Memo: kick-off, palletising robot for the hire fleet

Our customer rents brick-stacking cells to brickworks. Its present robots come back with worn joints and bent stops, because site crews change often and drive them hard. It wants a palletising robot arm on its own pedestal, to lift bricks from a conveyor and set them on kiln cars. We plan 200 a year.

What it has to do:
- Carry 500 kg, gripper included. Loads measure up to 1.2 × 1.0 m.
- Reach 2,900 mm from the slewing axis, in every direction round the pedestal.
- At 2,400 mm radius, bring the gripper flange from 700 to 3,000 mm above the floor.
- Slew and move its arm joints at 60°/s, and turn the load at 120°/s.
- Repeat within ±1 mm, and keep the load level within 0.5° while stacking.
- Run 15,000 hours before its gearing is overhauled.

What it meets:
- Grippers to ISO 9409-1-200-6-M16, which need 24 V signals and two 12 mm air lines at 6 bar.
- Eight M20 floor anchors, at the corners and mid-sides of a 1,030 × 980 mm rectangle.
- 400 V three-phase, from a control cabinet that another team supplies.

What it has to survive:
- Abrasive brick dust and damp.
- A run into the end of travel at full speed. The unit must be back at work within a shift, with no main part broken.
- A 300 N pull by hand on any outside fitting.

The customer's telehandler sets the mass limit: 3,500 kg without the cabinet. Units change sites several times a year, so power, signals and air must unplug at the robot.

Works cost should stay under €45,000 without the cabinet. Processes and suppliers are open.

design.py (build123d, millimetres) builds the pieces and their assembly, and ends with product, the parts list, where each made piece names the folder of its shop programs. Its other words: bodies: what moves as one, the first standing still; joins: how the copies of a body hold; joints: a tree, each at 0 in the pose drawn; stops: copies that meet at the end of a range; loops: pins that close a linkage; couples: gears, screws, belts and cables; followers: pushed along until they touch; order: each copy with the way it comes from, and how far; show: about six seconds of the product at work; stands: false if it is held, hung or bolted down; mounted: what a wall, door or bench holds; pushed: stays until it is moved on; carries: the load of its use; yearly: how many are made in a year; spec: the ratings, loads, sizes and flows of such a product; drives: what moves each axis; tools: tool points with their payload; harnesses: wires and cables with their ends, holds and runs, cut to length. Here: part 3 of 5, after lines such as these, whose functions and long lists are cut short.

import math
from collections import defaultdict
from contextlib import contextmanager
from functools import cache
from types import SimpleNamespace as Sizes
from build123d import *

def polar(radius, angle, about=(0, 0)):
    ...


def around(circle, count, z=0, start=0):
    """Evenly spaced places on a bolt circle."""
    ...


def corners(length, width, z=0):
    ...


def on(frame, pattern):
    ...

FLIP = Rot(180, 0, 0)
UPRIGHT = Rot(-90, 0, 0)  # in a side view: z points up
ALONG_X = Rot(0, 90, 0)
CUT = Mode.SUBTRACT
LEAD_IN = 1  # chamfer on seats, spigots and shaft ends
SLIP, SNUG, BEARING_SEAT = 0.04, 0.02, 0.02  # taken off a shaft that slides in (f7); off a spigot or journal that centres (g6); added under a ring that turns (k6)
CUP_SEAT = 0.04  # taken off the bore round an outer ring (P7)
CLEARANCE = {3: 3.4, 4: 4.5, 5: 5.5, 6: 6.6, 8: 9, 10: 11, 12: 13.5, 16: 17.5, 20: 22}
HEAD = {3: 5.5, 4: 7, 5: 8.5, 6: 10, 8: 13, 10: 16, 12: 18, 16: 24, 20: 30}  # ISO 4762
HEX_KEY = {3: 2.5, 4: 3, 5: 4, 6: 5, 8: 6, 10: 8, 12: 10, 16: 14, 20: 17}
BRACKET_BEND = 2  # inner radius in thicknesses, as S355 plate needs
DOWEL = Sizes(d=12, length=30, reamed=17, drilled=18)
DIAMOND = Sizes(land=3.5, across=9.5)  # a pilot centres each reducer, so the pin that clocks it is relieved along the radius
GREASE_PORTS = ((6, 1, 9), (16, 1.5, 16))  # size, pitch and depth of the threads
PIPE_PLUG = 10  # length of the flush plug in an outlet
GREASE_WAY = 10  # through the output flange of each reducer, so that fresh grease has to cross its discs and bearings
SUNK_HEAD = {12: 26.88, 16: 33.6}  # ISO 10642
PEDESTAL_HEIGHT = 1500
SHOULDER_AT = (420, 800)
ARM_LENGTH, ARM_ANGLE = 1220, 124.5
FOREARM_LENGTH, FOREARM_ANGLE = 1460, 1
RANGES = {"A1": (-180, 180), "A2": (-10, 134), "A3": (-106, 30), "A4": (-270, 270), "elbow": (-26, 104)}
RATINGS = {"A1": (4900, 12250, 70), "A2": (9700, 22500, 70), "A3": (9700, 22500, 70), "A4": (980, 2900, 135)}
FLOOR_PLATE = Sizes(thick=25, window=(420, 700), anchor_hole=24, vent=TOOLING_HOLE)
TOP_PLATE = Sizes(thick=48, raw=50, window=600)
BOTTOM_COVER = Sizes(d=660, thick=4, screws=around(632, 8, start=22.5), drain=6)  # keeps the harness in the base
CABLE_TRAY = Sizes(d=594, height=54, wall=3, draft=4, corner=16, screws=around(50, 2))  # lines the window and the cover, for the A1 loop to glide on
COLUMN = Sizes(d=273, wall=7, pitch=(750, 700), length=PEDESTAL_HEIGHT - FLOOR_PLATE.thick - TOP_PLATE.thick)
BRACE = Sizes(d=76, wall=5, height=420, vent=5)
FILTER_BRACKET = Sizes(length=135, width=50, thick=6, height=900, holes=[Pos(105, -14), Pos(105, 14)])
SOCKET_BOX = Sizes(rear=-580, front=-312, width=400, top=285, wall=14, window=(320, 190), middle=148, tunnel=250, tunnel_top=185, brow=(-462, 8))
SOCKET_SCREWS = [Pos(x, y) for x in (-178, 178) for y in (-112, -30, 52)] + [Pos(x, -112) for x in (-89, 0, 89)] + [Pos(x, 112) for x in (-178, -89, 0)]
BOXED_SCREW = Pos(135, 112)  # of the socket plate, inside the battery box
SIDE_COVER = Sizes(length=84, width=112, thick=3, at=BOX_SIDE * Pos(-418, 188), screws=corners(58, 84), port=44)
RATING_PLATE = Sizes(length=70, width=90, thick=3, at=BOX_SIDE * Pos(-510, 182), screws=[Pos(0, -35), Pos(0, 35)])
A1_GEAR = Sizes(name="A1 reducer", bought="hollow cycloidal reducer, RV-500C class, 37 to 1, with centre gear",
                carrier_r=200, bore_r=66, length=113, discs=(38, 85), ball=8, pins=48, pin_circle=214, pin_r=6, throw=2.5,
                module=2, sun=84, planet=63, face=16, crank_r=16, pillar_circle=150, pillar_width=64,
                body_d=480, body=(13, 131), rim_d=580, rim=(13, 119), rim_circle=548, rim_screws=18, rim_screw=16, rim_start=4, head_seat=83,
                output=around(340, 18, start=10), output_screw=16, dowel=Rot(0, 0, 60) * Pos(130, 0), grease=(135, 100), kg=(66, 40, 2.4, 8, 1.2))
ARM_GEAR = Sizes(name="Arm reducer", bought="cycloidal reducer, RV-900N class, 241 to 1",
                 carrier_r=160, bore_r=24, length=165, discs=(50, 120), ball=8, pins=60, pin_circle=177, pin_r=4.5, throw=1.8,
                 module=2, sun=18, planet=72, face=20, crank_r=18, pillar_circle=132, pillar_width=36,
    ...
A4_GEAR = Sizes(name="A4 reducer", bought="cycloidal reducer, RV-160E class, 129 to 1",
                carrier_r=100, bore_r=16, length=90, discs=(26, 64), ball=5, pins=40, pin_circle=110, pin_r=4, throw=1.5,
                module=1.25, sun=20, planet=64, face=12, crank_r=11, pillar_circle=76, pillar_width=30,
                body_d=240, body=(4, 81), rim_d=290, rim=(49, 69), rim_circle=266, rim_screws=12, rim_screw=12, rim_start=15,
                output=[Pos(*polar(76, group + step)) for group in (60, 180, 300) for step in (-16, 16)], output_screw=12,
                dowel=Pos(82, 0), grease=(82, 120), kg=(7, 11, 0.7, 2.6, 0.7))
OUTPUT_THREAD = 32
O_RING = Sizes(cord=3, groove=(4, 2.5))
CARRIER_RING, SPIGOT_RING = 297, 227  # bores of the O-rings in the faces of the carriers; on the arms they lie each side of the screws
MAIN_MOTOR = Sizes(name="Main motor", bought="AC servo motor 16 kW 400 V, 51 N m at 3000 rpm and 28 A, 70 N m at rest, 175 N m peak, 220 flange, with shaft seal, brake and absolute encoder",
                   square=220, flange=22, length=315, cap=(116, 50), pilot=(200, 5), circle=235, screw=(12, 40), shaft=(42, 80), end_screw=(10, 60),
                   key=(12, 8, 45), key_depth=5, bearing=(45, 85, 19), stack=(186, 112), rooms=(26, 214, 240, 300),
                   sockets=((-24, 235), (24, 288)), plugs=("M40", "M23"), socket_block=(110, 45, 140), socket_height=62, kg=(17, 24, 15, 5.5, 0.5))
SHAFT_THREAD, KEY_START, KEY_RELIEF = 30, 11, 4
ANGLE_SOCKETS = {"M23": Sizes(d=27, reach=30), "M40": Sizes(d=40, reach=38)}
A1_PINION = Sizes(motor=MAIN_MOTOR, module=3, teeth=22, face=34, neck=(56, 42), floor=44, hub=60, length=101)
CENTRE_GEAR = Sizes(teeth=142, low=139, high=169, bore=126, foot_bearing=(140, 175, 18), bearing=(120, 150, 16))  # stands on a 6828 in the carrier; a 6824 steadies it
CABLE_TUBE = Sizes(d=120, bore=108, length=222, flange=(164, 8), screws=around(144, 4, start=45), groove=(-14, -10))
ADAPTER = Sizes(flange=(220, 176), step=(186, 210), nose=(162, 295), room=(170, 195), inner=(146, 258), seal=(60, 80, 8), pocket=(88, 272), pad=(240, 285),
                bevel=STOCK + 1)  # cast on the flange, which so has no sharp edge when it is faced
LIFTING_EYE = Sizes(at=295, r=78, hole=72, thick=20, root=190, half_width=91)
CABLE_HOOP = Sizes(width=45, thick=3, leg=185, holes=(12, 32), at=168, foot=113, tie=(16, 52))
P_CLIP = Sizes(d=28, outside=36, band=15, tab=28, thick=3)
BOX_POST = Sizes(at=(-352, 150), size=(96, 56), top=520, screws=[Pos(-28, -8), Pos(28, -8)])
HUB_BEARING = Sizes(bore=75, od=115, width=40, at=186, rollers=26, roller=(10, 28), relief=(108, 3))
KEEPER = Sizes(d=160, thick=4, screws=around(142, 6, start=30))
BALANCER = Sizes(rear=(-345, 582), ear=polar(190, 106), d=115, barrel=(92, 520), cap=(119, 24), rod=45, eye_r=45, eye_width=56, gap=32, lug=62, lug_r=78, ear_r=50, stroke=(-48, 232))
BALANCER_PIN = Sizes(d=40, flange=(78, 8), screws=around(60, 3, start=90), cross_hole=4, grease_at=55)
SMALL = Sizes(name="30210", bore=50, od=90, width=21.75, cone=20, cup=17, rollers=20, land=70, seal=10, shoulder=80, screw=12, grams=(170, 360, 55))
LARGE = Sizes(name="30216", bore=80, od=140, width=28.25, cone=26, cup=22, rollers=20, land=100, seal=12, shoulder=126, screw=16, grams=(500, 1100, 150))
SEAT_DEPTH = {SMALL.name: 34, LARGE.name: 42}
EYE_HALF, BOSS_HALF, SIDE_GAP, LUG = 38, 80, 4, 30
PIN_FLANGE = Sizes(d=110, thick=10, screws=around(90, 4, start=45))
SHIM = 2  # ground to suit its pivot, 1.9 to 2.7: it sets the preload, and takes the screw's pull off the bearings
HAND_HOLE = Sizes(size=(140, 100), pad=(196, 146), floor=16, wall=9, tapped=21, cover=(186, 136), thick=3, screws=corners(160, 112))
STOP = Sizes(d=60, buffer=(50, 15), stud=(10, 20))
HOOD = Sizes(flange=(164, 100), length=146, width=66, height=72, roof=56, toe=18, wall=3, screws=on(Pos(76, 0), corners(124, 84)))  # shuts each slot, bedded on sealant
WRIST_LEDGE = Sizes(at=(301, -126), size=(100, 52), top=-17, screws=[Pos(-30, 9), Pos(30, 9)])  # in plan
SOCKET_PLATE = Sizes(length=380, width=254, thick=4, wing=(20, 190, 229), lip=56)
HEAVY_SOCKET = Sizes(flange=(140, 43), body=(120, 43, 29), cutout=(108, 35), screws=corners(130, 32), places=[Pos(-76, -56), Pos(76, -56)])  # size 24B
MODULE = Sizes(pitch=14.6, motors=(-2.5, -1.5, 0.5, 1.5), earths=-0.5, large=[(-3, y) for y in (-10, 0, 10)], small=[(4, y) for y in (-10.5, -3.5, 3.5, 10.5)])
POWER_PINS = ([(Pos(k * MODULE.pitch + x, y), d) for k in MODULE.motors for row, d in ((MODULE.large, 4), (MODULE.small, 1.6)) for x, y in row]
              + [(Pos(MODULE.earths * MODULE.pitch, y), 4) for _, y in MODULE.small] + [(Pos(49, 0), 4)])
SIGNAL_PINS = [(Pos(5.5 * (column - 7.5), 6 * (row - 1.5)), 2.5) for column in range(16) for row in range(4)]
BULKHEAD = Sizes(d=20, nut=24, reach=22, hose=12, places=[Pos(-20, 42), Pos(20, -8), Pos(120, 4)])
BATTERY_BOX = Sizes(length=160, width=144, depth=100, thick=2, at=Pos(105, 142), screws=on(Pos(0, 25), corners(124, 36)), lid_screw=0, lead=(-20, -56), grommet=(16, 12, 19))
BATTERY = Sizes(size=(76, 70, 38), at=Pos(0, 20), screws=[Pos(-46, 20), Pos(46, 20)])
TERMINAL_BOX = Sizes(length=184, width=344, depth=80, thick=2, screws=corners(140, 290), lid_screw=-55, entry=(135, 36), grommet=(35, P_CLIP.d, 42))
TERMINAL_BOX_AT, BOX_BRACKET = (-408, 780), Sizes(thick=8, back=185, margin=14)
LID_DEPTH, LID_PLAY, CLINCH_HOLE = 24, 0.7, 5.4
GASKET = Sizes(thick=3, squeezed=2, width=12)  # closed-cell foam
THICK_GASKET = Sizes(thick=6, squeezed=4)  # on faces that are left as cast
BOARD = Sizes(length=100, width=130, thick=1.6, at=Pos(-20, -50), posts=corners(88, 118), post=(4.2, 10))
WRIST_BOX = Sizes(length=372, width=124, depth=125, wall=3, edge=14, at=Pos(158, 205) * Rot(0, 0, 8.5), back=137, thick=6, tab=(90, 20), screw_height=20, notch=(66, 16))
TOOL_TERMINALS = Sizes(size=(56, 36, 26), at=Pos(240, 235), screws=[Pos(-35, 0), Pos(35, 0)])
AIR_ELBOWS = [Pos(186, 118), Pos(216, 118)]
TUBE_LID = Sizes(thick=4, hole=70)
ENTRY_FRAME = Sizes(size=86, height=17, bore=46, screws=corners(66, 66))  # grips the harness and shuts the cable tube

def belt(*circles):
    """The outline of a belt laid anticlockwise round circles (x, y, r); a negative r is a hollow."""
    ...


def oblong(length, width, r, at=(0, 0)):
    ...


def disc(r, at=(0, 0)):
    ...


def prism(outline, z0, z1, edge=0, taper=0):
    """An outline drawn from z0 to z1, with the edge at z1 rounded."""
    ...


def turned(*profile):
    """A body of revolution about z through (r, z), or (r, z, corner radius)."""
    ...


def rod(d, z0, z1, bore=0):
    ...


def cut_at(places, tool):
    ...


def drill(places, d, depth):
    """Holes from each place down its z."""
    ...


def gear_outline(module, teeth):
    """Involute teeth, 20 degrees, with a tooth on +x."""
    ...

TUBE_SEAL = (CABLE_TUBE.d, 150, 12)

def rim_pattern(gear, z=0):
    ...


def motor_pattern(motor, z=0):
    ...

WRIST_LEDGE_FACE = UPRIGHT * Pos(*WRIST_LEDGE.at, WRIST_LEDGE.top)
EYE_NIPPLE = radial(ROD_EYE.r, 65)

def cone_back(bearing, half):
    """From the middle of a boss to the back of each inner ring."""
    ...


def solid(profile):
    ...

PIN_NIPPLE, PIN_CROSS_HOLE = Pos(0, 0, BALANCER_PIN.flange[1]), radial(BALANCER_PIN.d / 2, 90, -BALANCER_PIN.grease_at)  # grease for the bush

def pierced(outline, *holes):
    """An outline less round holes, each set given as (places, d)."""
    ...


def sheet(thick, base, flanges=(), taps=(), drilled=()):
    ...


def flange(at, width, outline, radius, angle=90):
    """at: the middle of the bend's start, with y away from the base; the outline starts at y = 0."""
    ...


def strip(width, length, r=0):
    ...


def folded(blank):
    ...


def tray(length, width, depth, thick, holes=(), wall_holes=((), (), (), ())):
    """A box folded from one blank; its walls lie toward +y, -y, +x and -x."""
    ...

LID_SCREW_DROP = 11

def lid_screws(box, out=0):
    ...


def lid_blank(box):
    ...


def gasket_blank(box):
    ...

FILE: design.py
def socket_gasket_blank():
    frame = oblong(SOCKET_PLATE.length, SOCKET_PLATE.width, 8) - oblong(*SOCKET_BOX.window, 20)
    return sheet(THICK_GASKET.thick, pierced(frame, (SOCKET_SCREWS + [BOXED_SCREW], CLEARANCE[6])))


def side_gasket_blank():
    return sheet(THICK_GASKET.thick, pierced(side_cover_blank().base, ([Pos()], SIDE_COVER.port)))


def hand_hole_gasket_blank():
    return sheet(GASKET.thick, hand_hole_cover_blank().base - oblong(*HAND_HOLE.size, 27))


def nut_holes(box):
    return [(([Pos(side * box.lid_screw, box.depth - LID_SCREW_DROP - 2 * box.thick)], CLINCH_HOLE),) for side in (1, -1)]


def battery_box_blank():
    b = BATTERY_BOX
    holes = (b.screws + on(BATTERY.at, BATTERY.screws), CLEARANCE[4]), ([Pos(b.lead)], b.grommet[0]), ([b.at.inverse() * BOXED_SCREW], CLEARANCE[6])
    return tray(b.length, b.width, b.depth, b.thick, holes, (*nut_holes(b), (), ()))


def terminal_box_blank():
    b = TERMINAL_BOX
    y, z = b.entry
    return tray(b.length, b.width, b.depth, b.thick, [(b.screws, CLEARANCE[4]), (on(BOARD.at, BOARD.posts), BOARD.post[0])],
                (*nut_holes(b), (([Pos(-y, z - 2 * b.thick)], b.grommet[0]),), ()))


def box_bracket_blank():
    """Drawn in the plane of its upright, about the middle of the terminal box."""
    b, t, box = BOX_BRACKET, BOX_BRACKET.thick, TERMINAL_BOX
    radius, x, foot_top = BRACKET_BEND * t, BOX_POST.at[0] - TERMINAL_BOX_AT[0], BOX_POST.top + t - TERMINAL_BOX_AT[1]
    low = foot_top + radius
    with BuildSketch() as upright:
        with Locations((-b.margin / 2, 0)):
            RectangleRounded(box.length + b.margin, box.width, 6)
        with Locations((x, low)):
            add(strip(BOX_POST.size[0], 140, 6))
        RectangleRounded(90, 220, 20, mode=CUT)
    holes = on(Pos(x, foot_top, b.back - BOX_POST.at[1]) * UPRIGHT, BOX_POST.screws)
    foot = flange(Pos(x, low) * Rot(0, 0, 180), BOX_POST.size[0], strip(BOX_POST.size[0], 40, 8), radius)
    return sheet(t, upright.sketch, [foot], [(on(Pos(0, 0, t), box.screws), 4)], [(holes, CLEARANCE[10])])


def cover_screws(inset):
    w = WRIST_BOX
    return [w.at * Pos(side * (w.length / 2 - inset), 0, w.screw_height) * Rot(0, 90 * side, 0) for side in (1, -1)]


def wrist_bracket_blank():
    """Drawn in the plane of its upright: the tabs fold toward the cover, and the foot away from it."""
    w, ledge, t = WRIST_BOX, WRIST_LEDGE, WRIST_BOX.thick
    radius, x, width, inset = BRACKET_BEND * t, ledge.at[0], ledge.size[0] - 4, w.wall + 0.8
    low, half = ledge.top + t + radius, w.length / 2 - inset - t - radius
    with BuildSketch() as upright:
        with Locations(w.at):
            RectangleRounded(2 * half, w.width, 5)
        Polygon((x - width / 2, low), (x + width / 2, low), (x + width / 2, 60), (x + 24, 200), (168, 200), (168, 66), (x - width / 2 - 20, 66), (x - width / 2, 46), align=None)
    foot_holes = on(Pos(0, t, -w.back) * WRIST_LEDGE_FACE, ledge.screws)
    foot = flange(Pos(x, low, t) * FLIP, width, strip(width, 24, 5), radius)
    tabs = [flange(w.at * Rot(0, 0, turn) * Pos(0, half), w.tab[0], strip(*w.tab, 4), radius) for turn in (90, -90)]
    taps = on(Pos(0, 0, t), on(TOOL_TERMINALS.at, TOOL_TERMINALS.screws) + cover_screws(inset))
    return sheet(t, pierced(upright.sketch, (AIR_ELBOWS, BULKHEAD.d + 0.4)), [foot, *tabs], [(taps, 4)], [(foot_holes, CLEARANCE[8])])


def socket_plate_blank():
    p, b = SOCKET_PLATE, BATTERY_BOX
    middle, width = (p.wing[0] + p.wing[1]) / 2, p.wing[1] - p.wing[0]
    with BuildSketch() as outline:
        RectangleRounded(p.length, p.width, 8)
        with Locations((middle, 0)):
            add(strip(width, p.wing[2]))
        with Locations(*HEAVY_SOCKET.places):
            RectangleRounded(*HEAVY_SOCKET.cutout, 3, mode=CUT)
    holes = (SOCKET_SCREWS + [BOXED_SCREW], CLEARANCE[6]), (BULKHEAD.places, BULKHEAD.d + 0.4), ([b.at * Pos(b.lead)], b.grommet[0] + 10)
    taps = [place * screw for place in HEAVY_SOCKET.places for screw in HEAVY_SOCKET.screws] + on(b.at, b.screws + on(BATTERY.at, BATTERY.screws))
    lip = flange(Pos(middle, p.wing[2]), width, strip(width, p.lip, 8), p.thick)  # roofs the battery box
    return sheet(p.thick, pierced(outline.sketch, *holes), [lip], taps=[(on(Pos(0, 0, p.thick), taps), 4)])


def bottom_cover_blank():
    c = BOTTOM_COVER
    return sheet(c.thick, pierced(disc(c.d / 2), (c.screws, CLEARANCE[6]), ([Pos()], c.drain)), taps=[(on(Pos(0, 0, c.thick), CABLE_TRAY.screws), 4)])


def bearing_keeper_blank():
    return sheet(KEEPER.thick, pierced(disc(KEEPER.d / 2), (KEEPER.screws, CLEARANCE[6]), ([Pos()], HUB_BEARING.relief[0])))


def side_cover_blank():
    return sheet(SIDE_COVER.thick, pierced(oblong(SIDE_COVER.length, SIDE_COVER.width, 8), (SIDE_COVER.screws, CLEARANCE[6])))


def rating_plate_blank():
    return sheet(RATING_PLATE.thick, pierced(oblong(RATING_PLATE.length, RATING_PLATE.width, 8), (RATING_PLATE.screws, CLEARANCE[4])))


def hand_hole_cover_blank():
    return sheet(HAND_HOLE.thick, pierced(oblong(*HAND_HOLE.cover, 16), (HAND_HOLE.screws, CLEARANCE[6])))


EYE_SCREWS = [rim_pattern(ARM_GEAR)[k] for k in (-1, 0, 1)]


def lifting_eye_blank():
    e = LIFTING_EYE
    with BuildSketch() as outline:
        add(belt((e.at, 0, e.r), (170, e.half_width - 10, 10), (170, 10 - e.half_width, 10)))
        Circle(e.root, mode=CUT)
    return sheet(e.thick, pierced(outline.sketch, ([Pos(e.at, 0)], e.hole)))


def cable_hoop_blank():
    h = CABLE_HOOP
    leg = pierced(strip(h.width, h.leg, 6), ([Pos(0, h.leg - y) for y in h.holes] + [Pos(0, y) for y in h.tie], CLEARANCE[6]))
    return sheet(h.thick, pierced(leg.rotate(Axis.Z, 180)), [flange(Pos(), h.width, leg, MAIN_MOTOR.socket_block[0] / 2, 180)])


def tube_lid_blank():
    outline = pierced(disc(CABLE_TUBE.flange[0] / 2), (CABLE_TUBE.screws, CLEARANCE[6]), ([Pos()], TUBE_LID.hole))
    return sheet(TUBE_LID.thick, outline, taps=[(on(Pos(0, 0, TUBE_LID.thick), ENTRY_FRAME.screws), 6)])


def filter_bracket_blank():
    f = FILTER_BRACKET
    return sheet(f.thick, pierced(strip(f.width, f.length, 6).rotate(Axis.Z, -90), (f.holes, CLEARANCE[6])))


def make_battery_box():
    return folded(battery_box_blank())


def make_battery_lid():
    return folded(lid_blank(BATTERY_BOX))


def make_terminal_box():
    return folded(terminal_box_blank())


def make_terminal_lid():
    return folded(lid_blank(TERMINAL_BOX))


def make_battery_gasket():
    return folded(gasket_blank(BATTERY_BOX))


def make_terminal_gasket():
    return folded(gasket_blank(TERMINAL_BOX))


def make_socket_gasket():
    return folded(socket_gasket_blank())


def make_side_gasket():
    return folded(side_gasket_blank())


def make_hand_hole_gasket():
    return folded(hand_hole_gasket_blank())


def make_box_bracket():
    return folded(box_bracket_blank())


def make_wrist_bracket():
    return folded(wrist_bracket_blank())


def make_socket_plate():
    return folded(socket_plate_blank())


def make_bottom_cover():
    return folded(bottom_cover_blank())


def make_bearing_keeper():
    return folded(bearing_keeper_blank())


def make_side_cover():
    return folded(side_cover_blank())


def make_rating_plate():
    return folded(rating_plate_blank())


def make_hand_hole_cover():
    return folded(hand_hole_cover_blank())


def make_lifting_eye():
    with BuildPart() as eye:
        extrude(lifting_eye_blank().base, amount=LIFTING_EYE.thick)
        drill(on(Pos(0, 0, LIFTING_EYE.thick), EYE_SCREWS), CLEARANCE[12], LIFTING_EYE.thick)
    return eye.part


def make_cable_hoop():
    return folded(cable_hoop_blank())


def make_tube_lid():
    return folded(tube_lid_blank())


def make_filter_bracket():
    return folded(filter_bracket_blank())


# ======== Plastic covers and board
def wrist_cover_skin(inset=0):
    w = WRIST_BOX
    return prism(oblong(w.length - 2 * inset, w.width - 2 * inset, w.edge - inset), 0, w.depth - inset, w.edge - 4 - inset, 1)


def wrist_cover_notch():
    w = WRIST_BOX
    with BuildPart() as notch:
        with BuildSketch(Plane.XZ.offset(w.width / 2)):
            with Locations((w.notch[0], 0)):
                Trapezoid(w.notch[1] + 6, 1.5 * w.notch[1], 83, align=(Align.CENTER, Align.MIN))  # the cable's way in
        extrude(amount=2 * w.wall, both=True)
    return notch.part


def wrist_cover_moulding():
    with BuildPart() as cover:
        add(wrist_cover_skin())
        add([wrist_cover_skin(WRIST_BOX.wall), wrist_cover_notch()], mode=CUT)
    return cover.part


def make_wrist_cover():
    with BuildPart() as cover:
        add(wrist_cover_moulding())
        drill(on(WRIST_BOX.at.inverse(), cover_screws(0)), CLEARANCE[4], WRIST_BOX.wall + 1)
    return cover.part


def hood_scoop(inset=0):
    """It starts at the conduit clamp, on x = 0, and is open there and below."""
    h = HOOD
    length, height = h.length - inset, h.height - inset
    with BuildPart() as scoop:
        with BuildSketch(Plane.XZ) as side:
            Polygon((0, 0), (length, 0), (length - 1, h.toe - inset / 2), (h.roof - inset / 3, height), (0, height), align=None)
            fillet([v for v in side.vertices() if v.X > 1 and v.Y > 1], 24 - inset)
        extrude(amount=h.width, both=True)
        add(prism(oblong(3 * length, h.width - 2 * inset, 5), 0, h.height + 10, taper=1), mode=Mode.INTERSECT)
        fillet([e for e in scoop.edges() if abs(e.center().Y) > 1 and e.center().X > 1 and e.center().Z > 1], 12 - inset)
    return scoop.part


def make_slot_hood():
    h = HOOD
    with BuildPart() as hood:
        extrude(pierced(strip(*h.flange[::-1], 22).rotate(Axis.Z, -90), (h.screws, CLEARANCE[4])), amount=h.wall)
        add(hood_scoop())
        fillet([e for e in hood.edges().filter_by_position(Axis.Z, h.wall - 0.01, h.wall + 0.01) if 1 < e.center().X < h.length and abs(e.center().Y) < h.width / 2], h.wall / 2)
        add(hood_scoop(h.wall), mode=CUT)
    return hood.part


def cable_tray_skin(inset=0, beyond=0):
    t = CABLE_TRAY
    r, slope = t.d / 2 - inset, math.tan(math.radians(t.draft))
    return turned((0, inset), (r - slope * (t.height - inset), inset, t.corner - inset), (r + slope * beyond, t.height + beyond), (0, t.height + beyond))


TRAY_FLOOR = Pos(0, 0, CABLE_TRAY.wall)


def make_cable_tray():
    with BuildPart() as dish:
        add(cable_tray_skin())
        add(cable_tray_skin(CABLE_TRAY.wall), mode=CUT)
        drill(on(TRAY_FLOOR, CABLE_TRAY.screws), CLEARANCE[4], CABLE_TRAY.wall)
        drill([TRAY_FLOOR], BOTTOM_COVER.drain, CABLE_TRAY.wall)
    return dish.part


def make_encoder_board():
    with BuildPart() as board:
        Box(BOARD.length, BOARD.width, BOARD.thick, align=(Align.CENTER, Align.CENTER, Align.MIN))
        with Locations(*BOARD.posts):
            Hole(1.6)
    return board.part


# ======== Bought: cycloidal reducers
ON_FLOOR = (Align.CENTER, Align.CENTER, Align.MIN)
RUNNING = 0.05


def crank_places(g):
    return around(g.module * (g.sun + g.planet), 3)


def ratio(g):
    return 1 + g.pins * g.planet / g.sun


def mesh_angle(direction, teeth, own_teeth):
    """The turn at which a gear meshes with one that has a tooth on +x and sees it in that direction."""
    return direction + 180 + (direction * teeth - 180) / own_teeth


def main_bearing_heights(g):
    return g.discs[0] - g.ball - 3, g.discs[1] + g.ball + 3


def disc_thickness(g):
    return (g.discs[1] - g.discs[0]) / 2 - 0.4


def pillars(g, more=0):
    with BuildSketch() as outline:
        for middle in (60, 180, 300):
            SlotArc(Edge.make_three_point_arc(*(polar(g.pillar_circle, middle + a) for a in (-18, 0, 18))), g.pillar_width + 2 * more)
    return outline.sketch


def case_ring_height(g):
    return (g.rim[1] + g.body[1]) / 2


def case_ring_bore(g):
    return g.body_d - 2 * O_RING.groove[1]


def face_groove(ring_bore):
    """For an O-ring in a face on z = 0."""
    middle, (width, depth) = ring_bore + O_RING.cord, O_RING.groove
    add(rod(middle + width, 0, depth, middle - width), mode=CUT)


def make_reducer_case(g):
    r, ring, lip = (g.body_d - SNUG) / 2, g.pin_circle + 4, g.discs[0] - 2 * g.ball - 6
    with BuildPart() as case:
        add(turned((g.carrier_r + RUNNING, g.body[0]), (r - LEAD_IN, g.body[0]), (r, g.body[0] + LEAD_IN), (r, g.body[1] - LEAD_IN), (r - LEAD_IN, g.body[1]), (ring, g.body[1]),
                   (ring, g.discs[1]), (g.pin_circle, g.discs[1]), (g.pin_circle, g.discs[0]), (ring, g.discs[0]), (ring, lip), (g.carrier_r + RUNNING, lip)))
        add(rod(g.rim_d, *g.rim, g.body_d - 4))
        groove = case_ring_height(g)
        add(rod(g.body_d + 2, groove - O_RING.groove[0] / 2, groove + O_RING.groove[0] / 2, case_ring_bore(g)), mode=CUT)
        cut_at(rim_pattern(g), rod(CLEARANCE[g.rim_screw], *g.rim))
        if g is A1_GEAR:  # sunk heads, seen through windows round the rim
            cut_at(rim_pattern(g), rod(HEAD[g.rim_screw] + 2, g.rim[0], g.head_seat))
            with Locations((0, 0, g.head_seat - 12)), PolarLocations(g.rim_d / 2, g.rim_screws, g.rim_start):
                Box(32, 30, 24, mode=CUT)
        with Locations(*around(2 * g.pin_circle, g.pins)):
            add(rod(2 * g.pin_r, *g.discs))
    return case.part

def make_reducer_carrier(g):
    r = g.carrier_r - SLIP / 2
    with BuildPart() as carrier:
        add(turned((0, 0), (r - LEAD_IN, 0), (r, LEAD_IN), (r, g.discs[0]), (0, g.discs[0])))
        extrude(Pos(0, 0, g.discs[0]) * pillars(g), amount=g.discs[1] - g.discs[0], dir=(0, 0, 1))
        add(rod(2 * r, g.discs[1], g.length))
        with Locations(*[(0, 0, z) for z in main_bearing_heights(g)]):
            Torus(g.carrier_r + g.ball - 3, g.ball + RUNNING, mode=CUT)
        add(rod(2 * g.bore_r, 0 if g is A1_GEAR else g.discs[0], g.length), mode=CUT)
        cut_at(crank_places(g), rod(2 * (g.crank_r + RUNNING), 8, g.length))
        drill([g.dowel * FLIP], DOWEL.d, DOWEL.length / 2)
        if g is ARM_GEAR:  # through-bolted, on a spigot
            add(solid([(g.spigot[0] / 2 - SLIP / 2, 0), (g.spigot[0] / 2 - SLIP / 2, LEAD_IN - g.spigot[1]), (g.spigot[0] / 2 - LEAD_IN, -g.spigot[1])]))
            cut_at(g.output, rod(CLEARANCE[g.output_screw], 0, g.head_seat))
            cut_at(g.output, rod(HEAD[g.output_screw] + 2, g.head_seat, g.length))
            face_groove(SPIGOT_RING)
        else:
            cut_at(g.output, rod(g.output_screw, 0, OUTPUT_THREAD))
        add(Pos(polar(*g.grease)) * rod(GREASE_WAY, 0, g.discs[0]), mode=CUT)
        if g is A4_GEAR:
            add(Pos(polar(*g.grease)) * rod(GREASE_PORTS[1][0], 0, PIPE_PLUG + 2), mode=CUT)
        else:
            face_groove(CARRIER_RING)
        if g is A1_GEAR:  # a shoulder under the outer ring of the centre gear's bearing
            _, od, width = CENTRE_GEAR.foot_bearing
            add([rod(od, g.length - width, g.length), rod(od - 12, g.length - width - 2, g.length)], mode=CUT)
    return carrier.part


def make_main_bearing(g):
    """Outer ring and balls; the inner race is ground in the carrier."""
    track = g.carrier_r + g.ball - 3
    with BuildPart() as bearing:
        add(rod(2 * g.pin_circle + 8, -g.ball - 3, g.ball + 3, 2 * track + g.ball))
        with PolarLocations(track, 24):
            Sphere(g.ball)
    return bearing.part


def make_cycloid_disc(g):
    """One of a pair; the other is the same disc turned over."""
    def flank(t):
        path = Vector(polar(g.pin_circle, t + 90)) - Vector(polar(g.throw, g.pins * t + 90))
        outward = Vector(polar(g.pin_circle, t + 90)) - Vector(polar(g.throw * g.pins, g.pins * t + 90))
        return path - outward.normalized() * (g.pin_r + 0.2)

    lobe = 360 / (g.pins - 1)
    with BuildPart() as plate:
        with BuildSketch():
            add(Face(Wire([Edge.make_spline([flank(lobe * (k + i / 12)) for i in range(13)]) for k in range(g.pins - 1)])))
            add(pillars(g, g.throw + 1), mode=CUT)
            Circle(g.bore_r + g.throw, mode=CUT)
            with Locations(*crank_places(g)):
                Circle(g.crank_r + 7 + RUNNING, mode=CUT)
            with Locations(*[polar(g.grease[0], side * g.grease[1]) for side in (1, -1)]):
                Circle(GREASE_WAY / 2 + g.throw, mode=CUT)
        extrude(amount=disc_thickness(g))
    return plate.part


def make_reducer_crank(g):
    """A shaft with two opposed eccentrics and its spur gear."""
    middle = sum(g.discs) / 2
    with BuildPart() as crank:
        add(rod(2 * g.crank_r, 8.2, g.length + 2))
        add(Pos(0, g.throw) * rod(2 * g.crank_r + 14, g.discs[0] + 0.2, middle))
        add(Pos(0, -g.throw) * rod(2 * g.crank_r + 14, middle, g.discs[1] - 0.2))
        extrude(Pos(0, 0, g.length + 2) * Rot(0, 0, mesh_angle(0, g.sun, g.planet)) * gear_outline(g.module, g.planet), amount=g.face, dir=(0, 0, 1))
    return crank.part


def make_centre_gear():
    c, g = CENTRE_GEAR, A1_GEAR
    with BuildPart() as gear:
        extrude(Pos(0, 0, g.length + 1) * gear_outline(g.module, g.sun), amount=c.low - g.length - 1, dir=(0, 0, 1))
        extrude(Pos(0, 0, c.low) * gear_outline(A1_PINION.module, c.teeth), amount=c.high - c.low, dir=(0, 0, 1))
        hub, _, width = c.foot_bearing
        add([rod(hub + 9, g.length, g.length + 1), rod(hub + BEARING_SEAT, g.length - width, g.length)])
        add([rod(c.bore, 0, c.high), rod(c.bearing[1] - CUP_SEAT, c.high - c.bearing[2], c.high), rod(c.bearing[1] - 10, c.high - c.bearing[2] - 2, c.high)], mode=CUT)
    return gear.part


# ======== Bought: servo motors
def motor_bearing_heights(m):
    return m.rooms[0] - m.bearing[2], m.rooms[1]


def motor_ring_bore(m):
    return m.pilot[0] + 10 - O_RING.cord


def motor_sockets(m):
    return [Pos(x, m.square / 2 + m.socket_block[1], z) * UPRIGHT for x, z in m.sockets]


HOOP_SCREWS = [Pos(side * MAIN_MOTOR.socket_block[0] / 2, CABLE_HOOP.foot + y, CABLE_HOOP.at) * Rot(0, 90 * side, 0) for side in (1, -1) for y in CABLE_HOOP.holes]


def make_motor_housing(m):
    wide, high, start = m.socket_block
    with BuildPart() as housing:
        with BuildSketch() as face:
            Rectangle(m.square, m.square)
            chamfer(face.vertices(), 0.12 * m.square)
        extrude(amount=m.flange)
        with BuildSketch(Plane.XY.offset(m.flange)) as section:
            Rectangle(m.square, m.square)
            chamfer(section.vertices(), 0.22 * m.square)
            with Locations(*motor_pattern(m)):
                Circle(HEAD[m.screw[0]] / 2 + 4, mode=CUT)
        extrude(amount=m.length - m.flange)
        add(turned((0, m.length), (m.cap[0] / 2, m.length), (m.cap[0] / 2, m.length + m.cap[1], 12), (0, m.length + m.cap[1])))
        add(rod(m.pilot[0] - SNUG, -m.pilot[1], 0))
        with Locations((0, m.square / 2, start)):
            Box(wide, high, m.length - start - 5, align=(Align.CENTER, Align.MIN, Align.MIN))
        cut_at(around(0.88 * m.square, 8, m.length, 22.5), rod(0.06 * m.square, -5, 0))  # sunk tie bolts
        face_groove(motor_ring_bore(m))
        cut_at(motor_pattern(m), rod(CLEARANCE[m.screw[0]], 0, m.flange))
        add([rod(m.stack[0], *m.rooms[:2]), rod(0.9 * m.stack[0], *m.rooms[2:]), rod(m.cap[0] - 16, m.length, m.length + m.cap[1] - 6)], mode=CUT)
        add(rod(m.bearing[0] + 1, -m.pilot[1], m.length + 1), mode=CUT)
        add([rod(m.bearing[1], z, z + m.bearing[2]) for z in motor_bearing_heights(m)], mode=CUT)
        add([rod(0.8 * m.bearing[1], z - 1, z + m.bearing[2] + 1) for z in motor_bearing_heights(m)], mode=CUT)
        if m is MAIN_MOTOR:
            cut_at(HOOP_SCREWS, rod(6, -12, 0))
    return housing.part


def make_motor_stator(m):
    (outer, rotor), (z0, z1) = m.stack, m.rooms[:2]
    heads = round(0.13 * (z1 - z0))
    with BuildPart() as stator:
        add(rod(outer, z0 + heads, z1 - heads, rotor + 2))
        add(turned((rotor / 2 + 4, z0 + 2, 5), (outer / 2 - 6, z0 + 2, 5), (outer / 2 - 6, z1 - 2, 5), (rotor / 2 + 4, z1 - 2, 5)))
    return stator.part


def key_place(m):
    return Pos(m.shaft[0] / 2 - m.key_depth, 0, m.key[2] / 2 + KEY_START - m.shaft[1]) * ALONG_X


def make_motor_rotor(m):
    z0, z1 = m.rooms[:2]
    heads = round(0.13 * (z1 - z0))
    with BuildPart() as rotor:
        add([rod(m.shaft[0] - 0.02, -m.shaft[1], 0), rod(m.bearing[0], 0, m.rooms[3]), rod(m.bearing[0] + 7, z0, z1), rod(m.stack[1], z0 + heads, z1 - heads), rod(12, m.rooms[3], m.length + 20)])
        chamfer(rotor.faces().sort_by(Axis.Z)[0].edges(), LEAD_IN)
        add(rod(m.end_screw[0], -m.shaft[1], SHAFT_THREAD - m.shaft[1]), mode=CUT)
        add(key_place(m) * make_key(m), mode=CUT)
    return rotor.part


def make_key(m):
    with BuildPart() as key:
        with BuildSketch():
            SlotOverall(m.key[2], m.key[0])
        extrude(amount=m.key[1])
    return key.part


def make_motor_brake(m):
    z0, z1 = m.rooms[2:]
    with BuildPart() as brake:
        add(rod(0.85 * m.stack[0], z0, z1 - 3, m.bearing[0] + 1))
        add(rod(m.stack[0], z1 - 14, z1 - 9, 0.7 * m.stack[0]), mode=CUT)  # the friction disc between armature and end plate
    return brake.part


def make_motor_encoder(m):
    with BuildPart() as encoder:
        add(rod(58, m.length, m.length + 26))
        add(rod(12.4, m.length, m.length + 21), mode=CUT)
    return encoder.part


def make_motor_socket(m, size="M23"):
    s = ANGLE_SOCKETS[size]
    r, top = s.d / 2 + 1.5, m.socket_height + s.d / 2 + 2.5
    with BuildPart() as socket:
        Box(s.d + 5, s.d + 5, 4, align=ON_FLOOR)
        add(turned((0, 0), (r, 0), (r, top, 2), (0, top)))
        add(Pos(0, 0, m.socket_height) * ALONG_X * rod(s.d, 0, s.reach))
    return socket.part


# ======== Bought: balancer
def balancer_eye(neck):
    b = BALANCER
    add(prism(belt((0, 0, b.eye_r), (neck, 0, 30)), -b.eye_width / 2, b.eye_width / 2))
    add(rod(BALANCER_PIN.d + 12, -b.gap + 1, b.gap - 1))
    add(rod(BALANCER_PIN.d + 0.04, -b.gap, b.gap), mode=CUT)


def make_balancer_barrel():
    b = BALANCER
    with BuildPart() as barrel:
        add(ALONG_X * turned((0, b.barrel[0]), (b.d / 2, b.barrel[0], 6), (b.d / 2, b.barrel[1], 6), (0, b.barrel[1])))
        add(ALONG_X * prism(disc(b.cap[0] / 2), b.barrel[0] + b.cap[1], b.barrel[0], 6))
        balancer_eye(b.barrel[0] - 25)
        add([ALONG_X * rod(b.d - 20, b.barrel[0] + 16, b.barrel[1] - 88), ALONG_X * rod(b.rod + 2 * RUNNING, b.barrel[0] + 20, b.barrel[1])], mode=CUT)
    return barrel.part


def make_balancer_rod():
    b = BALANCER
    with BuildPart() as piston:
        add([ALONG_X * rod(b.rod, -460, -60), ALONG_X * rod(b.d - 20 - 2 * RUNNING, -490, -450)])
        balancer_eye(-50)
    return piston.part


# ======== Bought: bearings and seals
SEALS = {size[0]: size for size in (ADAPTER.seal, TUBE_SEAL, *((b.land, b.od, b.seal) for b in (SMALL, LARGE)))}


def raceways(b):
    """Radii of the outer raceway at z = 0, and the rollers' radius and lean."""
    return 0.5 * b.od - 0.215 * (b.od - b.bore), 0.11 * (b.od - b.bore), 14


def make_taper_cup(b):
    start, _, lean = raceways(b)
    with BuildPart() as cup:
        add(turned((start, 0), (b.od / 2, 0, 1.5), (b.od / 2, b.cup), (start + b.cup * math.tan(math.radians(lean)), b.cup)))
    return cup.part


def make_taper_cone(b):
    """The inner ring with its rollers."""
    start, roller, lean = raceways(b)
    slope, front = math.tan(math.radians(lean)), b.width - b.cone
    inner = start - 2 * roller / math.cos(math.radians(lean)) + 0.4
    with BuildPart() as cone:
        add(turned((b.bore / 2, front), (inner + front * slope, front), (inner + (b.width - 2) * slope, b.width - 2), (inner + b.width * slope + 1.5, b.width - 2),
                   (inner + b.width * slope + 1.5, b.width), (b.bore / 2, b.width, 1.5)))
        with PolarLocations(start - RUNNING, b.rollers):
            add(Rot(0, lean, 0) * Pos(-roller, 0) * rod(2 * roller, 2, b.cup - 0.5))
    return cone.part


def make_ball_outer(bore, od, width):
    track, ball = (bore + od) / 4, 0.15 * (od - bore)
    with BuildPart() as ring:
        add(rod(od, 0, width, 2 * track + 1.2 * ball))
        with Locations((0, 0, width / 2)):
            Torus(track, ball + RUNNING, mode=CUT)
    return ring.part


def make_ball_inner(bore, od, width):
    """The inner ring with its balls."""
    track, ball = (bore + od) / 4, 0.15 * (od - bore)
    with BuildPart() as ring:
        add(rod(2 * track - 1.2 * ball, 0, width, bore))
        with Locations((0, 0, width / 2)), PolarLocations(track, 10):
            Sphere(ball)
    return ring.part


HUB_ROLLER_CIRCLE = (HUB_BEARING.bore + HUB_BEARING.od) / 2


def make_hub_bearing_outer():
    b = HUB_BEARING
    race = HUB_ROLLER_CIRCLE + b.roller[0] + 2 * RUNNING
    with BuildPart() as ring:
        add(turned((race / 2, 0), (b.od / 2, 0, 1), (b.od / 2, b.width, 1), (race / 2, b.width)))
        add([rod(race + 1, z, z + 2, race - 2 * b.roller[0] + 1) for z in (0.5, b.width - 2.5)])
    return ring.part


def make_hub_bearing_inner():
    """The inner ring with its rollers."""
    b, (d, length) = HUB_BEARING, HUB_BEARING.roller
    race = HUB_ROLLER_CIRCLE - d + 1
    with BuildPart() as ring:
        add(turned((b.bore / 2, 0, 1), (race / 2, 0), (race / 2, b.width), (b.bore / 2, b.width, 1)))
        with Locations(*around(HUB_ROLLER_CIRCLE, b.rollers, b.width / 2)):
            Cylinder(d / 2, length)
    return ring.part


def make_shaft_seal(d, od, width):
    """The air side lies on z = 0."""
    r, room = d / 2, (od - d) / 2
    shell = [(0.97, 0), (1, 0.1), (1, 0.9), (0.97, 1), (0.8, 1), (0.8, 0.28)]
    lip = [(0.3, 0.28), (0.3, 0.56), (0.36, 0.8), (0.23, 0.85), (0, 0.6), (0.2, 0.28), (0.22, 0)]
    with BuildPart() as seal:
        add(turned(*[(r + a * room, b * width) for a, b in shell], *[(r + a * width, b * width) for a, b in lip]))
    return seal.part


def make_o_ring(bore):
    with BuildPart() as ring:
        Torus((bore + O_RING.cord) / 2, O_RING.cord / 2)
    return ring.part


# ======== Bought: fasteners and fittings
def hexagon(across, z0, z1):
    with BuildPart() as nut:
        with BuildSketch(Plane.XY.offset(z0)):
            RegularPolygon(across / 2, 6, major_radius=False)
        extrude(amount=z1 - z0)
    return nut.part


def make_screw(d, length):
    """ISO 4762."""
    with BuildPart() as screw:
        add(solid([(HEAD[d] / 2 - 0.09 * d, d), (HEAD[d] / 2, 0.9 * d), (HEAD[d] / 2, 0), (d / 2, 0), (d / 2, 0.5 - length), (d / 2 - 0.5, -length)]))
        add(hexagon(HEX_KEY[d], 0.45 * d, d), mode=CUT)
    return screw.part


def make_button_screw(d, length):
    """ISO 7380."""
    head, high = {4: 7.6, 6: 10.5}[d] / 2, 0.55 * d
    with BuildPart() as screw:
        add(turned((0, high), (0.75 * head, high, 0.4 * d), (head, 0.08 * d), (head, 0), (d / 2, 0), (d / 2, 0.5 - length), (d / 2 - 0.5, -length), (0, -length)))
        add(hexagon({4: 2.5, 6: 4}[d], 0.2 * d, d), mode=CUT)
    return screw.part


def make_sunk_screw(d, length):
    """ISO 10642."""
    head = SUNK_HEAD[d] / 2
    with BuildPart() as screw:
        add(solid([(head, 0), (d / 2, d / 2 - head), (d / 2, 0.1 * d - length), (0.4 * d, -length)]))
        add(hexagon({12: 8, 16: 10}[d], -0.4 * d, 0), mode=CUT)
    return screw.part


def make_dowel(d=DOWEL.d, length=DOWEL.length):
    with BuildPart() as dowel:
        Cylinder(d / 2, length, align=ON_FLOOR)
        chamfer(dowel.edges().filter_by(GeomType.CIRCLE), 1.2)
    return dowel.part


def make_diamond_pin():
    """The round shank lies above z = 0; the head below it bears on two lands, along y."""
    half, r = DOWEL.length / 2, (DOWEL.d - SNUG) / 2
    land = (DIAMOND.land / 2, math.sqrt(r ** 2 - (DIAMOND.land / 2) ** 2))
    side = [(land[0], -r), (land[0], -land[1]), (DIAMOND.across / 2, 0), land, (land[0], r)]
    with BuildPart() as pin:
        add(turned((0, 0), (r, 0), (r, 3 * LEAD_IN - half), (r - LEAD_IN, -half), (0, -half)))
        with BuildSketch():
            Polygon(*side, *[(-x, -y) for x, y in side], align=None)
        extrude(amount=-half, mode=Mode.INTERSECT)
        add(turned((0, 0), (DOWEL.d / 2, 0), (DOWEL.d / 2, half - LEAD_IN), (DOWEL.d / 2 - LEAD_IN, half), (0, half)))
    return pin.part


def make_standoff():
    with BuildPart() as post:
        add(rod(BOARD.post[0], 0, BOARD.post[1], 3))
    return post.part


def make_clinch_nut():
    with BuildPart() as nut:
        add([rod(7.9, 0, 2, 4), rod(CLINCH_HOLE, -0.9, 0, 4)])
    return nut.part


def make_grease_nipple():
    with BuildPart() as nipple:
        add(solid([(1.6, 10.5), (3.25, 7.9), (3.25, 6.8), (2.45, 5.8), (2.45, 4.4), (3, 3), (3, -4.9), (2.4, -5.5)]))
        add(hexagon(7, 0, 3))
    return nipple.part


def make_drain_plug():
    with BuildPart() as plug:
        add(solid([(10, 3), (10.5, 2.5), (10.5, 0), (8, 0), (8, -11), (7, -12)]))
        add(hexagon(8, -4.5, 3), mode=CUT)
    return plug.part


def make_pipe_plug():
    with BuildPart() as plug:
        add(solid([(8, 0), (8, 1 - PIPE_PLUG), (7, -PIPE_PLUG)]))
        add(hexagon(8, -5, 0), mode=CUT)
    return plug.part


def make_stop_buffer(size=STOP):
    (d, high), (stud, length) = size.buffer, size.stud
    with BuildPart() as buffer:
        add(turned((0, high), (d / 2, high, 4), (d / 2, 0), (stud / 2, 0), (stud / 2, -length), (0, -length)))
    return buffer.part


CLIP_EYE = Pos(P_CLIP.tab, 0, P_CLIP.outside / 2) * UPRIGHT


def make_p_clip():
    c = P_CLIP
    with BuildPart() as clip:
        add(prism(oblong(c.tab + 9, c.band, 3, (c.tab / 2 - 4.5, 0)), 0, c.thick))
        add(CLIP_EYE * rod(c.outside, -c.band / 2, c.band / 2))
        add([CLIP_EYE * rod(c.d, -c.band, c.band), rod(CLEARANCE[6], 0, c.thick)], mode=CUT)
    return clip.part


def clamp_eye(c):
    return Pos(0, 0, c.height / 2) * ALONG_X


def make_clamp(c):
    with BuildPart() as clamp:
        add(prism(oblong(c.length, c.width, 10), 0, c.height, 4))
        add(clamp_eye(c) * rod(c.bore, -c.length, c.length), mode=CUT)
        cut_at(c.screws, solid([(7.5, c.height), (7.5, c.height - 12), (4.5, c.height - 12), (4.5, 0)]))
    return clamp.part


def make_entry_frame():
    e = ENTRY_FRAME
    with BuildPart() as frame:
        add(prism(oblong(e.size, e.size, 10), 0, e.height, 2))
        add(rod(e.bore, 0, e.height), mode=CUT)  # the insert has a slit hole for each cable
        cut_at(e.screws, rod(CLEARANCE[6], 0, e.height))
    return frame.part


def make_grommet(hole, bore, outside):
    with BuildPart() as grommet:
        add(turned((bore / 2, -4.2, 0.5), (outside / 2, -4.2, 1), (outside / 2, 2.2, 1), (bore / 2, 2.2, 0.5)))
        add(rod(hole + 10, -TERMINAL_BOX.thick, 0, hole), mode=CUT)
    return grommet.part


def insert_ears():
    return prism(oblong(HEAVY_SOCKET.cutout[0] + 5, 28, 2), 6, 9)


def make_socket_housing():
    s = HEAVY_SOCKET
    with BuildPart() as housing:
        extrude(pierced(oblong(*s.flange, 4), (s.screws, CLEARANCE[4])), amount=4)
        add(prism(oblong(*s.body[:2], 6), 0, s.body[2], 1))
        with Locations(*corners(60, s.body[1], 18)):
            Cylinder(3, 8, rotation=(90, 0, 0))  # pegs for the hood's levers
        add([prism(oblong(*s.cutout, 3), 0, s.body[2]), insert_ears()], mode=CUT)
    return housing.part


def make_power_insert():
    length, width = HEAVY_SOCKET.cutout
    with BuildPart() as insert:
        add([prism(oblong(length, width, 3), 0, 10), insert_ears(), prism(oblong(length - 4, width - 4, 3), -14, 0)])
        with GridLocations(MODULE.pitch, 0, 6, 1):
            Box(MODULE.pitch - 0.6, width - 4, 14, align=ON_FLOOR)
        add([place * rod(d, 0, 25) for place, d in POWER_PINS])
    return insert.part


def make_signal_insert():
    length, width = HEAVY_SOCKET.cutout
    with BuildPart() as insert:
        add([prism(oblong(length, width, 3), 0, 22), insert_ears(), prism(oblong(length - 4, width - 4, 3), -14, 0)])
        add([place * rod(d, 12, 22) for place, d in SIGNAL_PINS], mode=CUT)
    return insert.part


def make_bulkhead():
    b, inner = BULKHEAD, -BULKHEAD.reach - SOCKET_PLATE.thick
    with BuildPart() as fitting:
        add([rod(b.d, inner, b.reach), hexagon(b.nut, 0, 6)])
        add(rod(b.hose - 4, inner, b.reach), mode=CUT)
    return fitting.part


def make_bulkhead_nut():
    with BuildPart() as nut:
        add(hexagon(BULKHEAD.nut, 0, 6))
        Hole(BULKHEAD.d / 2)
    return nut.part


ELBOW_MOUTH = Pos(0, -26, -17) * Rot(90, 0, 0)


def make_air_elbow():
    b, panel = BULKHEAD, WRIST_BOX.thick
    with BuildPart() as fitting:
        add([rod(b.d, -28, panel + b.reach), hexagon(b.nut - 1, -5, 0), ELBOW_MOUTH * rod(b.d - 2, -26, 0)])
        add([rod(b.hose - 2, -23, panel + b.reach), ELBOW_MOUTH * rod(b.hose - 4, -26, 0)], mode=CUT)
    return fitting.part


def make_battery():
    length, width, high = BATTERY.size
    with BuildPart() as pack:
        add(prism(oblong(length, width, 6), 0, high, 5))
        extrude(pierced(oblong(106, 16, 4, (0, 20)), (BATTERY.screws, CLEARANCE[4])), amount=2)
    return pack.part


def make_tool_terminals():
    t = TOOL_TERMINALS
    with BuildPart() as block:
        Box(*t.size, align=ON_FLOOR)
        extrude(pierced(oblong(82, 14, 4), (t.screws, CLEARANCE[4])), amount=4)
        with Locations((0, 10, t.size[2])), GridLocations(5.08, 0, 8, 1):
            Cylinder(1.7, 10, mode=CUT)
    return block.part


FILTER_INLET, FILTER_OUTLET = Pos(26, -34, 44) * Rot(90, 0, 0), Pos(0, 104, 30) * UPRIGHT


def make_filter_regulator():
    with BuildPart() as unit:
        add(prism(oblong(72, 56, 6), 0, 60, 4))
        add(Pos(0, 0, 30) * UPRIGHT * turned((0, 104), (7, 104), (7, 94), (22, 94, 5), (24, 28), (0, 28)))
        add(Pos(-12, 0, 26) * UPRIGHT * turned((0, -28), (22, -28), (22, -135, 14), (5, -135), (5, -150), (0, -150)))
        add(FILTER_INLET * rod(18, -8, 0))
        cut_at([Pos(0, place.position.Y) for place in FILTER_BRACKET.holes], rod(6, 0, 12))
    return unit.part


# ======== Fitting: where each copy lies, which link carries it, and how it comes in
PLACES, BODIES = defaultdict(list), defaultdict(list)
JOINS, JOINTS, LOOPS, COUPLES, DRIVES, BENCH = [], [], [], [], [], [[]]
UP, DOWN, NEAR, FAR = (0, 0, 1), (0, 0, -1), (0, -1, 0), (0, 1, 0)


def point(place, *offset):
    return [round(v, 4) for v in (place * Pos(*offset)).position]


def heading(place, local=UP):
    return [round(v, 8) for v in (place * Pos(local)).position - place.position]


def lay(piece, place, body):
    PLACES[piece].append(place)
    BODIES[body].append(f"{piece}-{len(PLACES[piece])}")
    return BODIES[body][-1]


def step(copies, way, travel):
    BENCH[-1].append({"put": copies, "from": way, "travel": travel} if BENCH[-1] else {"put": copies})


def fit(piece, place, body, travel=40, way=UP, **joins):
    """One copy, brought in along an axis of its own; joins are given as press=[copies]."""
    name = lay(piece, place, body)
    step([name], heading(place, way), travel)
    JOINS.extend([name, other, kind] for kind, others in joins.items() for other in others)
    return name


def fit_all(piece, places, body, travel=40, **joins):
    names = [lay(piece, place, body) for place in places]
    step(names, heading(places[0]), travel)
    JOINS.extend([name, other, kind] for kind, others in joins.items() for other in others for name in names)
    return names


def screws(d, length, face, pattern, body, grip=0, sunk=2, kind="Screw"):
    """Cap screws are of class 12.9; all but the earth screws go in with thread locker."""
    return fit_all(f"{kind} M{d}x{length}", [face * place * Pos(0, 0, grip) for place in pattern], body, length + sunk)


def buttons(*sizes_and_places):
    return screws(*sizes_and_places, kind="Button screw")


@contextmanager
def built_aside(name, way=None, travel=None, **more):
    BENCH.append([])
    yield
    steps = BENCH.pop()
    BENCH[-1] += [{"group": name, "steps": steps}, {"put": ["@" + name], **({"from": way, "travel": travel} if way else {}), **more}]


def hinge(name, fixed, moves, place, **more):
    JOINTS.append({"name": name, "type": "hinge", "on": fixed, "moves": moves, "at": point(place), "axis": heading(place), **more})


def loop(first, second, place):
    LOOPS.append({"between": [first, second], "at": point(place), "axis": heading(place)})


def couple(follows, drive, turns, between, **more):
    COUPLES.append({"follows": follows, "drive": drive, "ratio": turns, "between": between, **more})


def fit_bearing(size, place, inner_body, outer_body):
    rings = [lay(f"Bearing {size} inner", place, inner_body), lay(f"Bearing {size} outer", place, outer_body)]
    step(rings, heading(place), 40)
    return rings


def fit_grease_ports(frame, ports, body):
    for piece, port in zip(("Grease nipple", "Drain plug"), ports):
        fit(piece, frame * port, body, 14)


def fit_p_clip(place, body):
    clip = fit("P-clip", place, body, 20)
    buttons(6, 12, place, [Pos()], body, P_CLIP.thick)
    return clip


def fit_nipple(place, body):
    fit("Grease nipple", place, body, 14)


def fit_cover(name, cover, gasket, face, body, screw):
    place = face * Pos(0, 0, gasket.squeezed)
    fit(f"{name} gasket", face, body, 10)
    fit(f"{name} cover", place, body, 10)
    buttons(6, screw, place, cover.screws, body, cover.thick)


def fit_box(name, box, frame, body):
    copy = fit(f"{name} box", frame, body)
    for place in lid_screws(box, -box.thick):
        fit("Clinch nut", frame * place * FLIP, body, 10, press=[copy])
    return copy


def fit_lid(name, box, frame, body):
    place = frame * Pos(0, 0, box.depth + 2 * box.thick) * FLIP
    with built_aside(f"{name.lower()} lid", heading(frame), LID_DEPTH - box.thick):
        lid = fit(f"{name} lid", place, body)
        fit(f"{name} gasket", place * Pos(0, 0, box.thick), body, LID_DEPTH, glue=[lid])
    for screw in lid_screws(box, box.thick + LID_PLAY):
        buttons(4, 8, frame, [screw], body)


def fit_reducer(g, axis, frame, case_body, carrier_body, turned_by=0):
    """The carrier stands turned by an angle in its case; the cranks turn once for each pin that it passes."""
    carried, spin = frame * Rot(0, 0, turned_by), -g.pins * turned_by
    unit = Sizes(case=lay(f"{g.name} case", frame, case_body), carrier=lay(f"{g.name} carrier", carried, carrier_body), cranks=[])
    parts = [unit.case, unit.carrier] + [lay(f"{g.name} bearing", frame * Pos(0, 0, z), case_body) for z in main_bearing_heights(g)]
    drive, turns, driver = axis, -g.pins, unit.carrier
    if g is A1_GEAR:
        unit.gear = lay("A1 centre gear", frame, "A1 centre gear")
        drive, turns, driver = "A1 centre gear", -g.pins / ratio(g), unit.gear
        foot = frame * Pos(0, 0, g.length - CENTRE_GEAR.foot_bearing[2])
        parts += [unit.gear, lay("Centre gear bearing inner", foot, "A1 centre gear"), lay("Centre gear bearing outer", foot, carrier_body)]
    for k, place in enumerate(crank_places(g), 1):
        name = f"{axis} eccentric {k}"
        unit.cranks.append(lay(f"{g.name} crank", carried * place * Rot(0, 0, spin), name))
        hinge(name, carrier_body, name, carried * place * Pos(0, 0, g.length / 2))
        couple(name, drive, turns, [unit.cranks[-1], driver], unit=True)
    for k, (side, level) in enumerate(((90, Pos(0, 0, g.discs[0] + 0.2)), (-90, Pos(0, 0, g.discs[1] - 0.2) * FLIP)), 1):
        name, middle = f"{axis} disc {k}", carried * Pos(polar(g.throw, side + spin))
        parts.append(lay(f"{g.name} disc", middle * level, name))
        hinge(name, f"{axis} eccentric 1", name, middle * crank_places(g)[0] * Pos(level.position), range=[g.pins * end for end in RANGES[axis]])
        couple(name, f"{axis} eccentric 1", -1, [parts[-1], unit.cranks[0]], unit=True)
    step(parts + unit.cranks, heading(frame), g.length)
    fit(f"{g.name} O-ring", frame * Pos(0, 0, case_ring_height(g)), case_body, 60)
    return unit


def fit_motor(p, piece, axis, face, body, phase, sockets_turned):
    """A servo motor with its pinion, screwed to a face; phase is the rotor's turn in the housing."""
    m, rotor_body, rotor_place = p.motor, f"{axis} rotor", face * Rot(0, 0, phase)
    with built_aside(f"{axis} motor", heading(face), 260):
        unit = Sizes(**{part: lay(f"{m.name} {part}", face, body) for part in ("housing", "stator", "brake", "encoder")}, rotor=lay(f"{m.name} rotor", rotor_place, rotor_body))
        parts = list(vars(unit).values())
        for z in motor_bearing_heights(m):
            parts += [lay(f"{m.name} bearing {ring}", face * Pos(0, 0, z), carrier) for ring, carrier in (("inner", rotor_body), ("outer", body))]
        feet = [face * place * Rot(0, 0, turn) for place, turn in zip(motor_sockets(m), sockets_turned)]
        unit.sockets = [lay(f"{m.name} {'power socket' if plug == 'M40' else 'socket'}", foot, body) for foot, plug in zip(feet, m.plugs)]
        unit.mouths = [foot * Pos(ANGLE_SOCKETS[plug].reach, 0, m.socket_height) * ALONG_X for foot, plug in zip(feet, m.plugs)]
        unit.plugs = m.plugs
        step(parts + unit.sockets, heading(face), m.length)
        fit(f"{m.name} key", rotor_place * key_place(m), rotor_body, 12)
        pinion_place = rotor_place * Pos(0, 0, -m.shaft[1] - p.floor)
        unit.pinion = fit(piece, pinion_place, rotor_body, p.length, DOWN)
        screws(*m.end_screw, pinion_place * Pos(0, 0, m.end_screw[0]) * FLIP, [Pos()], rotor_body)
        fit(f"{m.name} O-ring", face * Pos(0, 0, O_RING.groove[1] / 2), body, 140, DOWN)
    screws(*m.screw, face, motor_pattern(m), body, m.flange)
    hinge(rotor_body, body, rotor_body, face * Pos(0, 0, m.length / 3))
    DRIVES.append({"joint": axis, "by": [unit.stator, unit.rotor], **dict(zip(("rated", "peak", "speed"), RATINGS[axis])), "brake": True})
    return unit


def fit_bearing_pair(centre, boss, body, pin_body, bearing=SMALL, half=EYE_HALF):
    """The lips face outward: they keep grit out, and let old grease pass."""
    cones = []
    for side in (centre, centre * FLIP):
        floor = side * Pos(0, 0, half - SEAT_DEPTH[bearing.name])
        cup = lay(f"Bearing {bearing.name} cup", floor, body)
        cones.append(lay(f"Bearing {bearing.name} cone", floor, pin_body))
        step([cup, cones[-1]], heading(side), 80)
        JOINS.append([cup, boss, "press"])
        fit(f"Seal {bearing.land}", side * Pos(0, 0, half - bearing.seal), body, 60, press=[boss])
    return Sizes(bearing=bearing, half=half, body=pin_body, cones=cones)


def retain(pivot, pin):
    """The pin slides in by hand, wet with a retaining compound that keeps the cones from creeping and yields to a puller."""
    JOINS.extend([cone, pin, "glue"] for cone in pivot.cones)


def fit_cap(pivot, centre, cap):
    place = centre * FLIP * Pos(0, 0, cone_back(pivot.bearing, pivot.half))
    with built_aside(f"{cap.name.lower()} {len(PLACES[cap.name]) + 1}", heading(place), cap.length + 4):
        fit(cap.name, place, pivot.body)
        fit("Elbow shim" if pivot.bearing is LARGE else "Pivot shim", place * Pos(0, 0, cap.socket - SHIM), pivot.body, cap.socket, DOWN)
    screws(pivot.bearing.screw, cap.screw, place, [Pos()], pivot.body, cap.length, kind="Sunk screw" if cap.sunk else "Screw")


def fit_pin(pivot, piece, face, reach, cap):
    retain(pivot, fit(piece, face, pivot.body, reach + pivot.half + cap.socket))
    screws(8, 25, face, PIN_FLANGE.screws, pivot.body, PIN_FLANGE.thick)
    fit_cap(pivot, face * Pos(0, 0, -reach), cap)


def fit_balancer_pin(face, body):
    fit("Balancer pin", face, body, 126)
    screws(6, 20, face, BALANCER_PIN.screws, body, BALANCER_PIN.flange[1])
    fit_nipple(face * PIN_NIPPLE, body)


def fit_rod(body, eye, frame, centres, pin_bodies, *way_in):
    """A tube welded into two eyes; it hangs on the first pin, and the second closes a parallelogram."""
    ends = frame, frame * Pos(centres, 0) * Rot(0, 0, 180)
    hinge(f"{body} pin", pin_bodies[0], body, ends[0])
    loop(body, pin_bodies[1], ends[1])
    with built_aside(body, *way_in):
        tube = fit(f"{body.capitalize()} tube", frame, body)
        eyes = [fit(eye, end, body, way=(-1, 0, 0), weld=[tube]) for end in ends]
        for end in ends:
            fit_nipple(end * EYE_NIPPLE, body)
        return [fit_bearing_pair(end, copy, body, pin_body) for end, copy, pin_body in zip(ends, eyes, pin_bodies)]


# ---- The pose
BASE_FRAME = Pos(0, 0, PEDESTAL_HEIGHT)
TURRET_FRAME = BASE_FRAME * Rot(90, 0, 0)
SHOULDER = TURRET_FRAME * Pos(SHOULDER_AT)
ARM_FRAME, CRANK_FRAME = SHOULDER * Rot(0, 0, ARM_ANGLE), SHOULDER * Rot(0, 0, FOREARM_ANGLE)
ELBOW = SHOULDER * Pos(polar(ARM_LENGTH, ARM_ANGLE))
FOREARM_FRAME = ELBOW * Rot(0, 0, FOREARM_ANGLE)
WRIST_FRAME = ELBOW * Pos(polar(FOREARM_LENGTH, FOREARM_ANGLE))

# ---- Pedestal and base
floor_plate = fit("Floor plate", Pos(), "pedestal")
columns = []
for y in (-COLUMN.pitch[1] / 2, COLUMN.pitch[1] / 2):
    columns.append(fit("Column", Pos(-COLUMN.pitch[0] / 2, y, FLOOR_PLATE.thick), "pedestal", weld=[floor_plate]))
    brace = fit("Brace", Pos(0, y, BRACE.height), "pedestal", way=(1, 0, 0), weld=columns[-1:])
    columns.append(fit("Column", Pos(COLUMN.pitch[0] / 2, y, FLOOR_PLATE.thick), "pedestal", way=(1, 0, 0), weld=[floor_plate, brace]))
top_plate = fit("Top plate", BASE_FRAME * Pos(0, 0, -TOP_PLATE.thick), "pedestal", weld=columns)
FILTER_FRAME = Pos(-(COLUMN.pitch[0] + COLUMN.d) / 2, (FILTER_BRACKET.thick - COLUMN.pitch[1]) / 2, FILTER_BRACKET.height) * Rot(90, 0, 180)
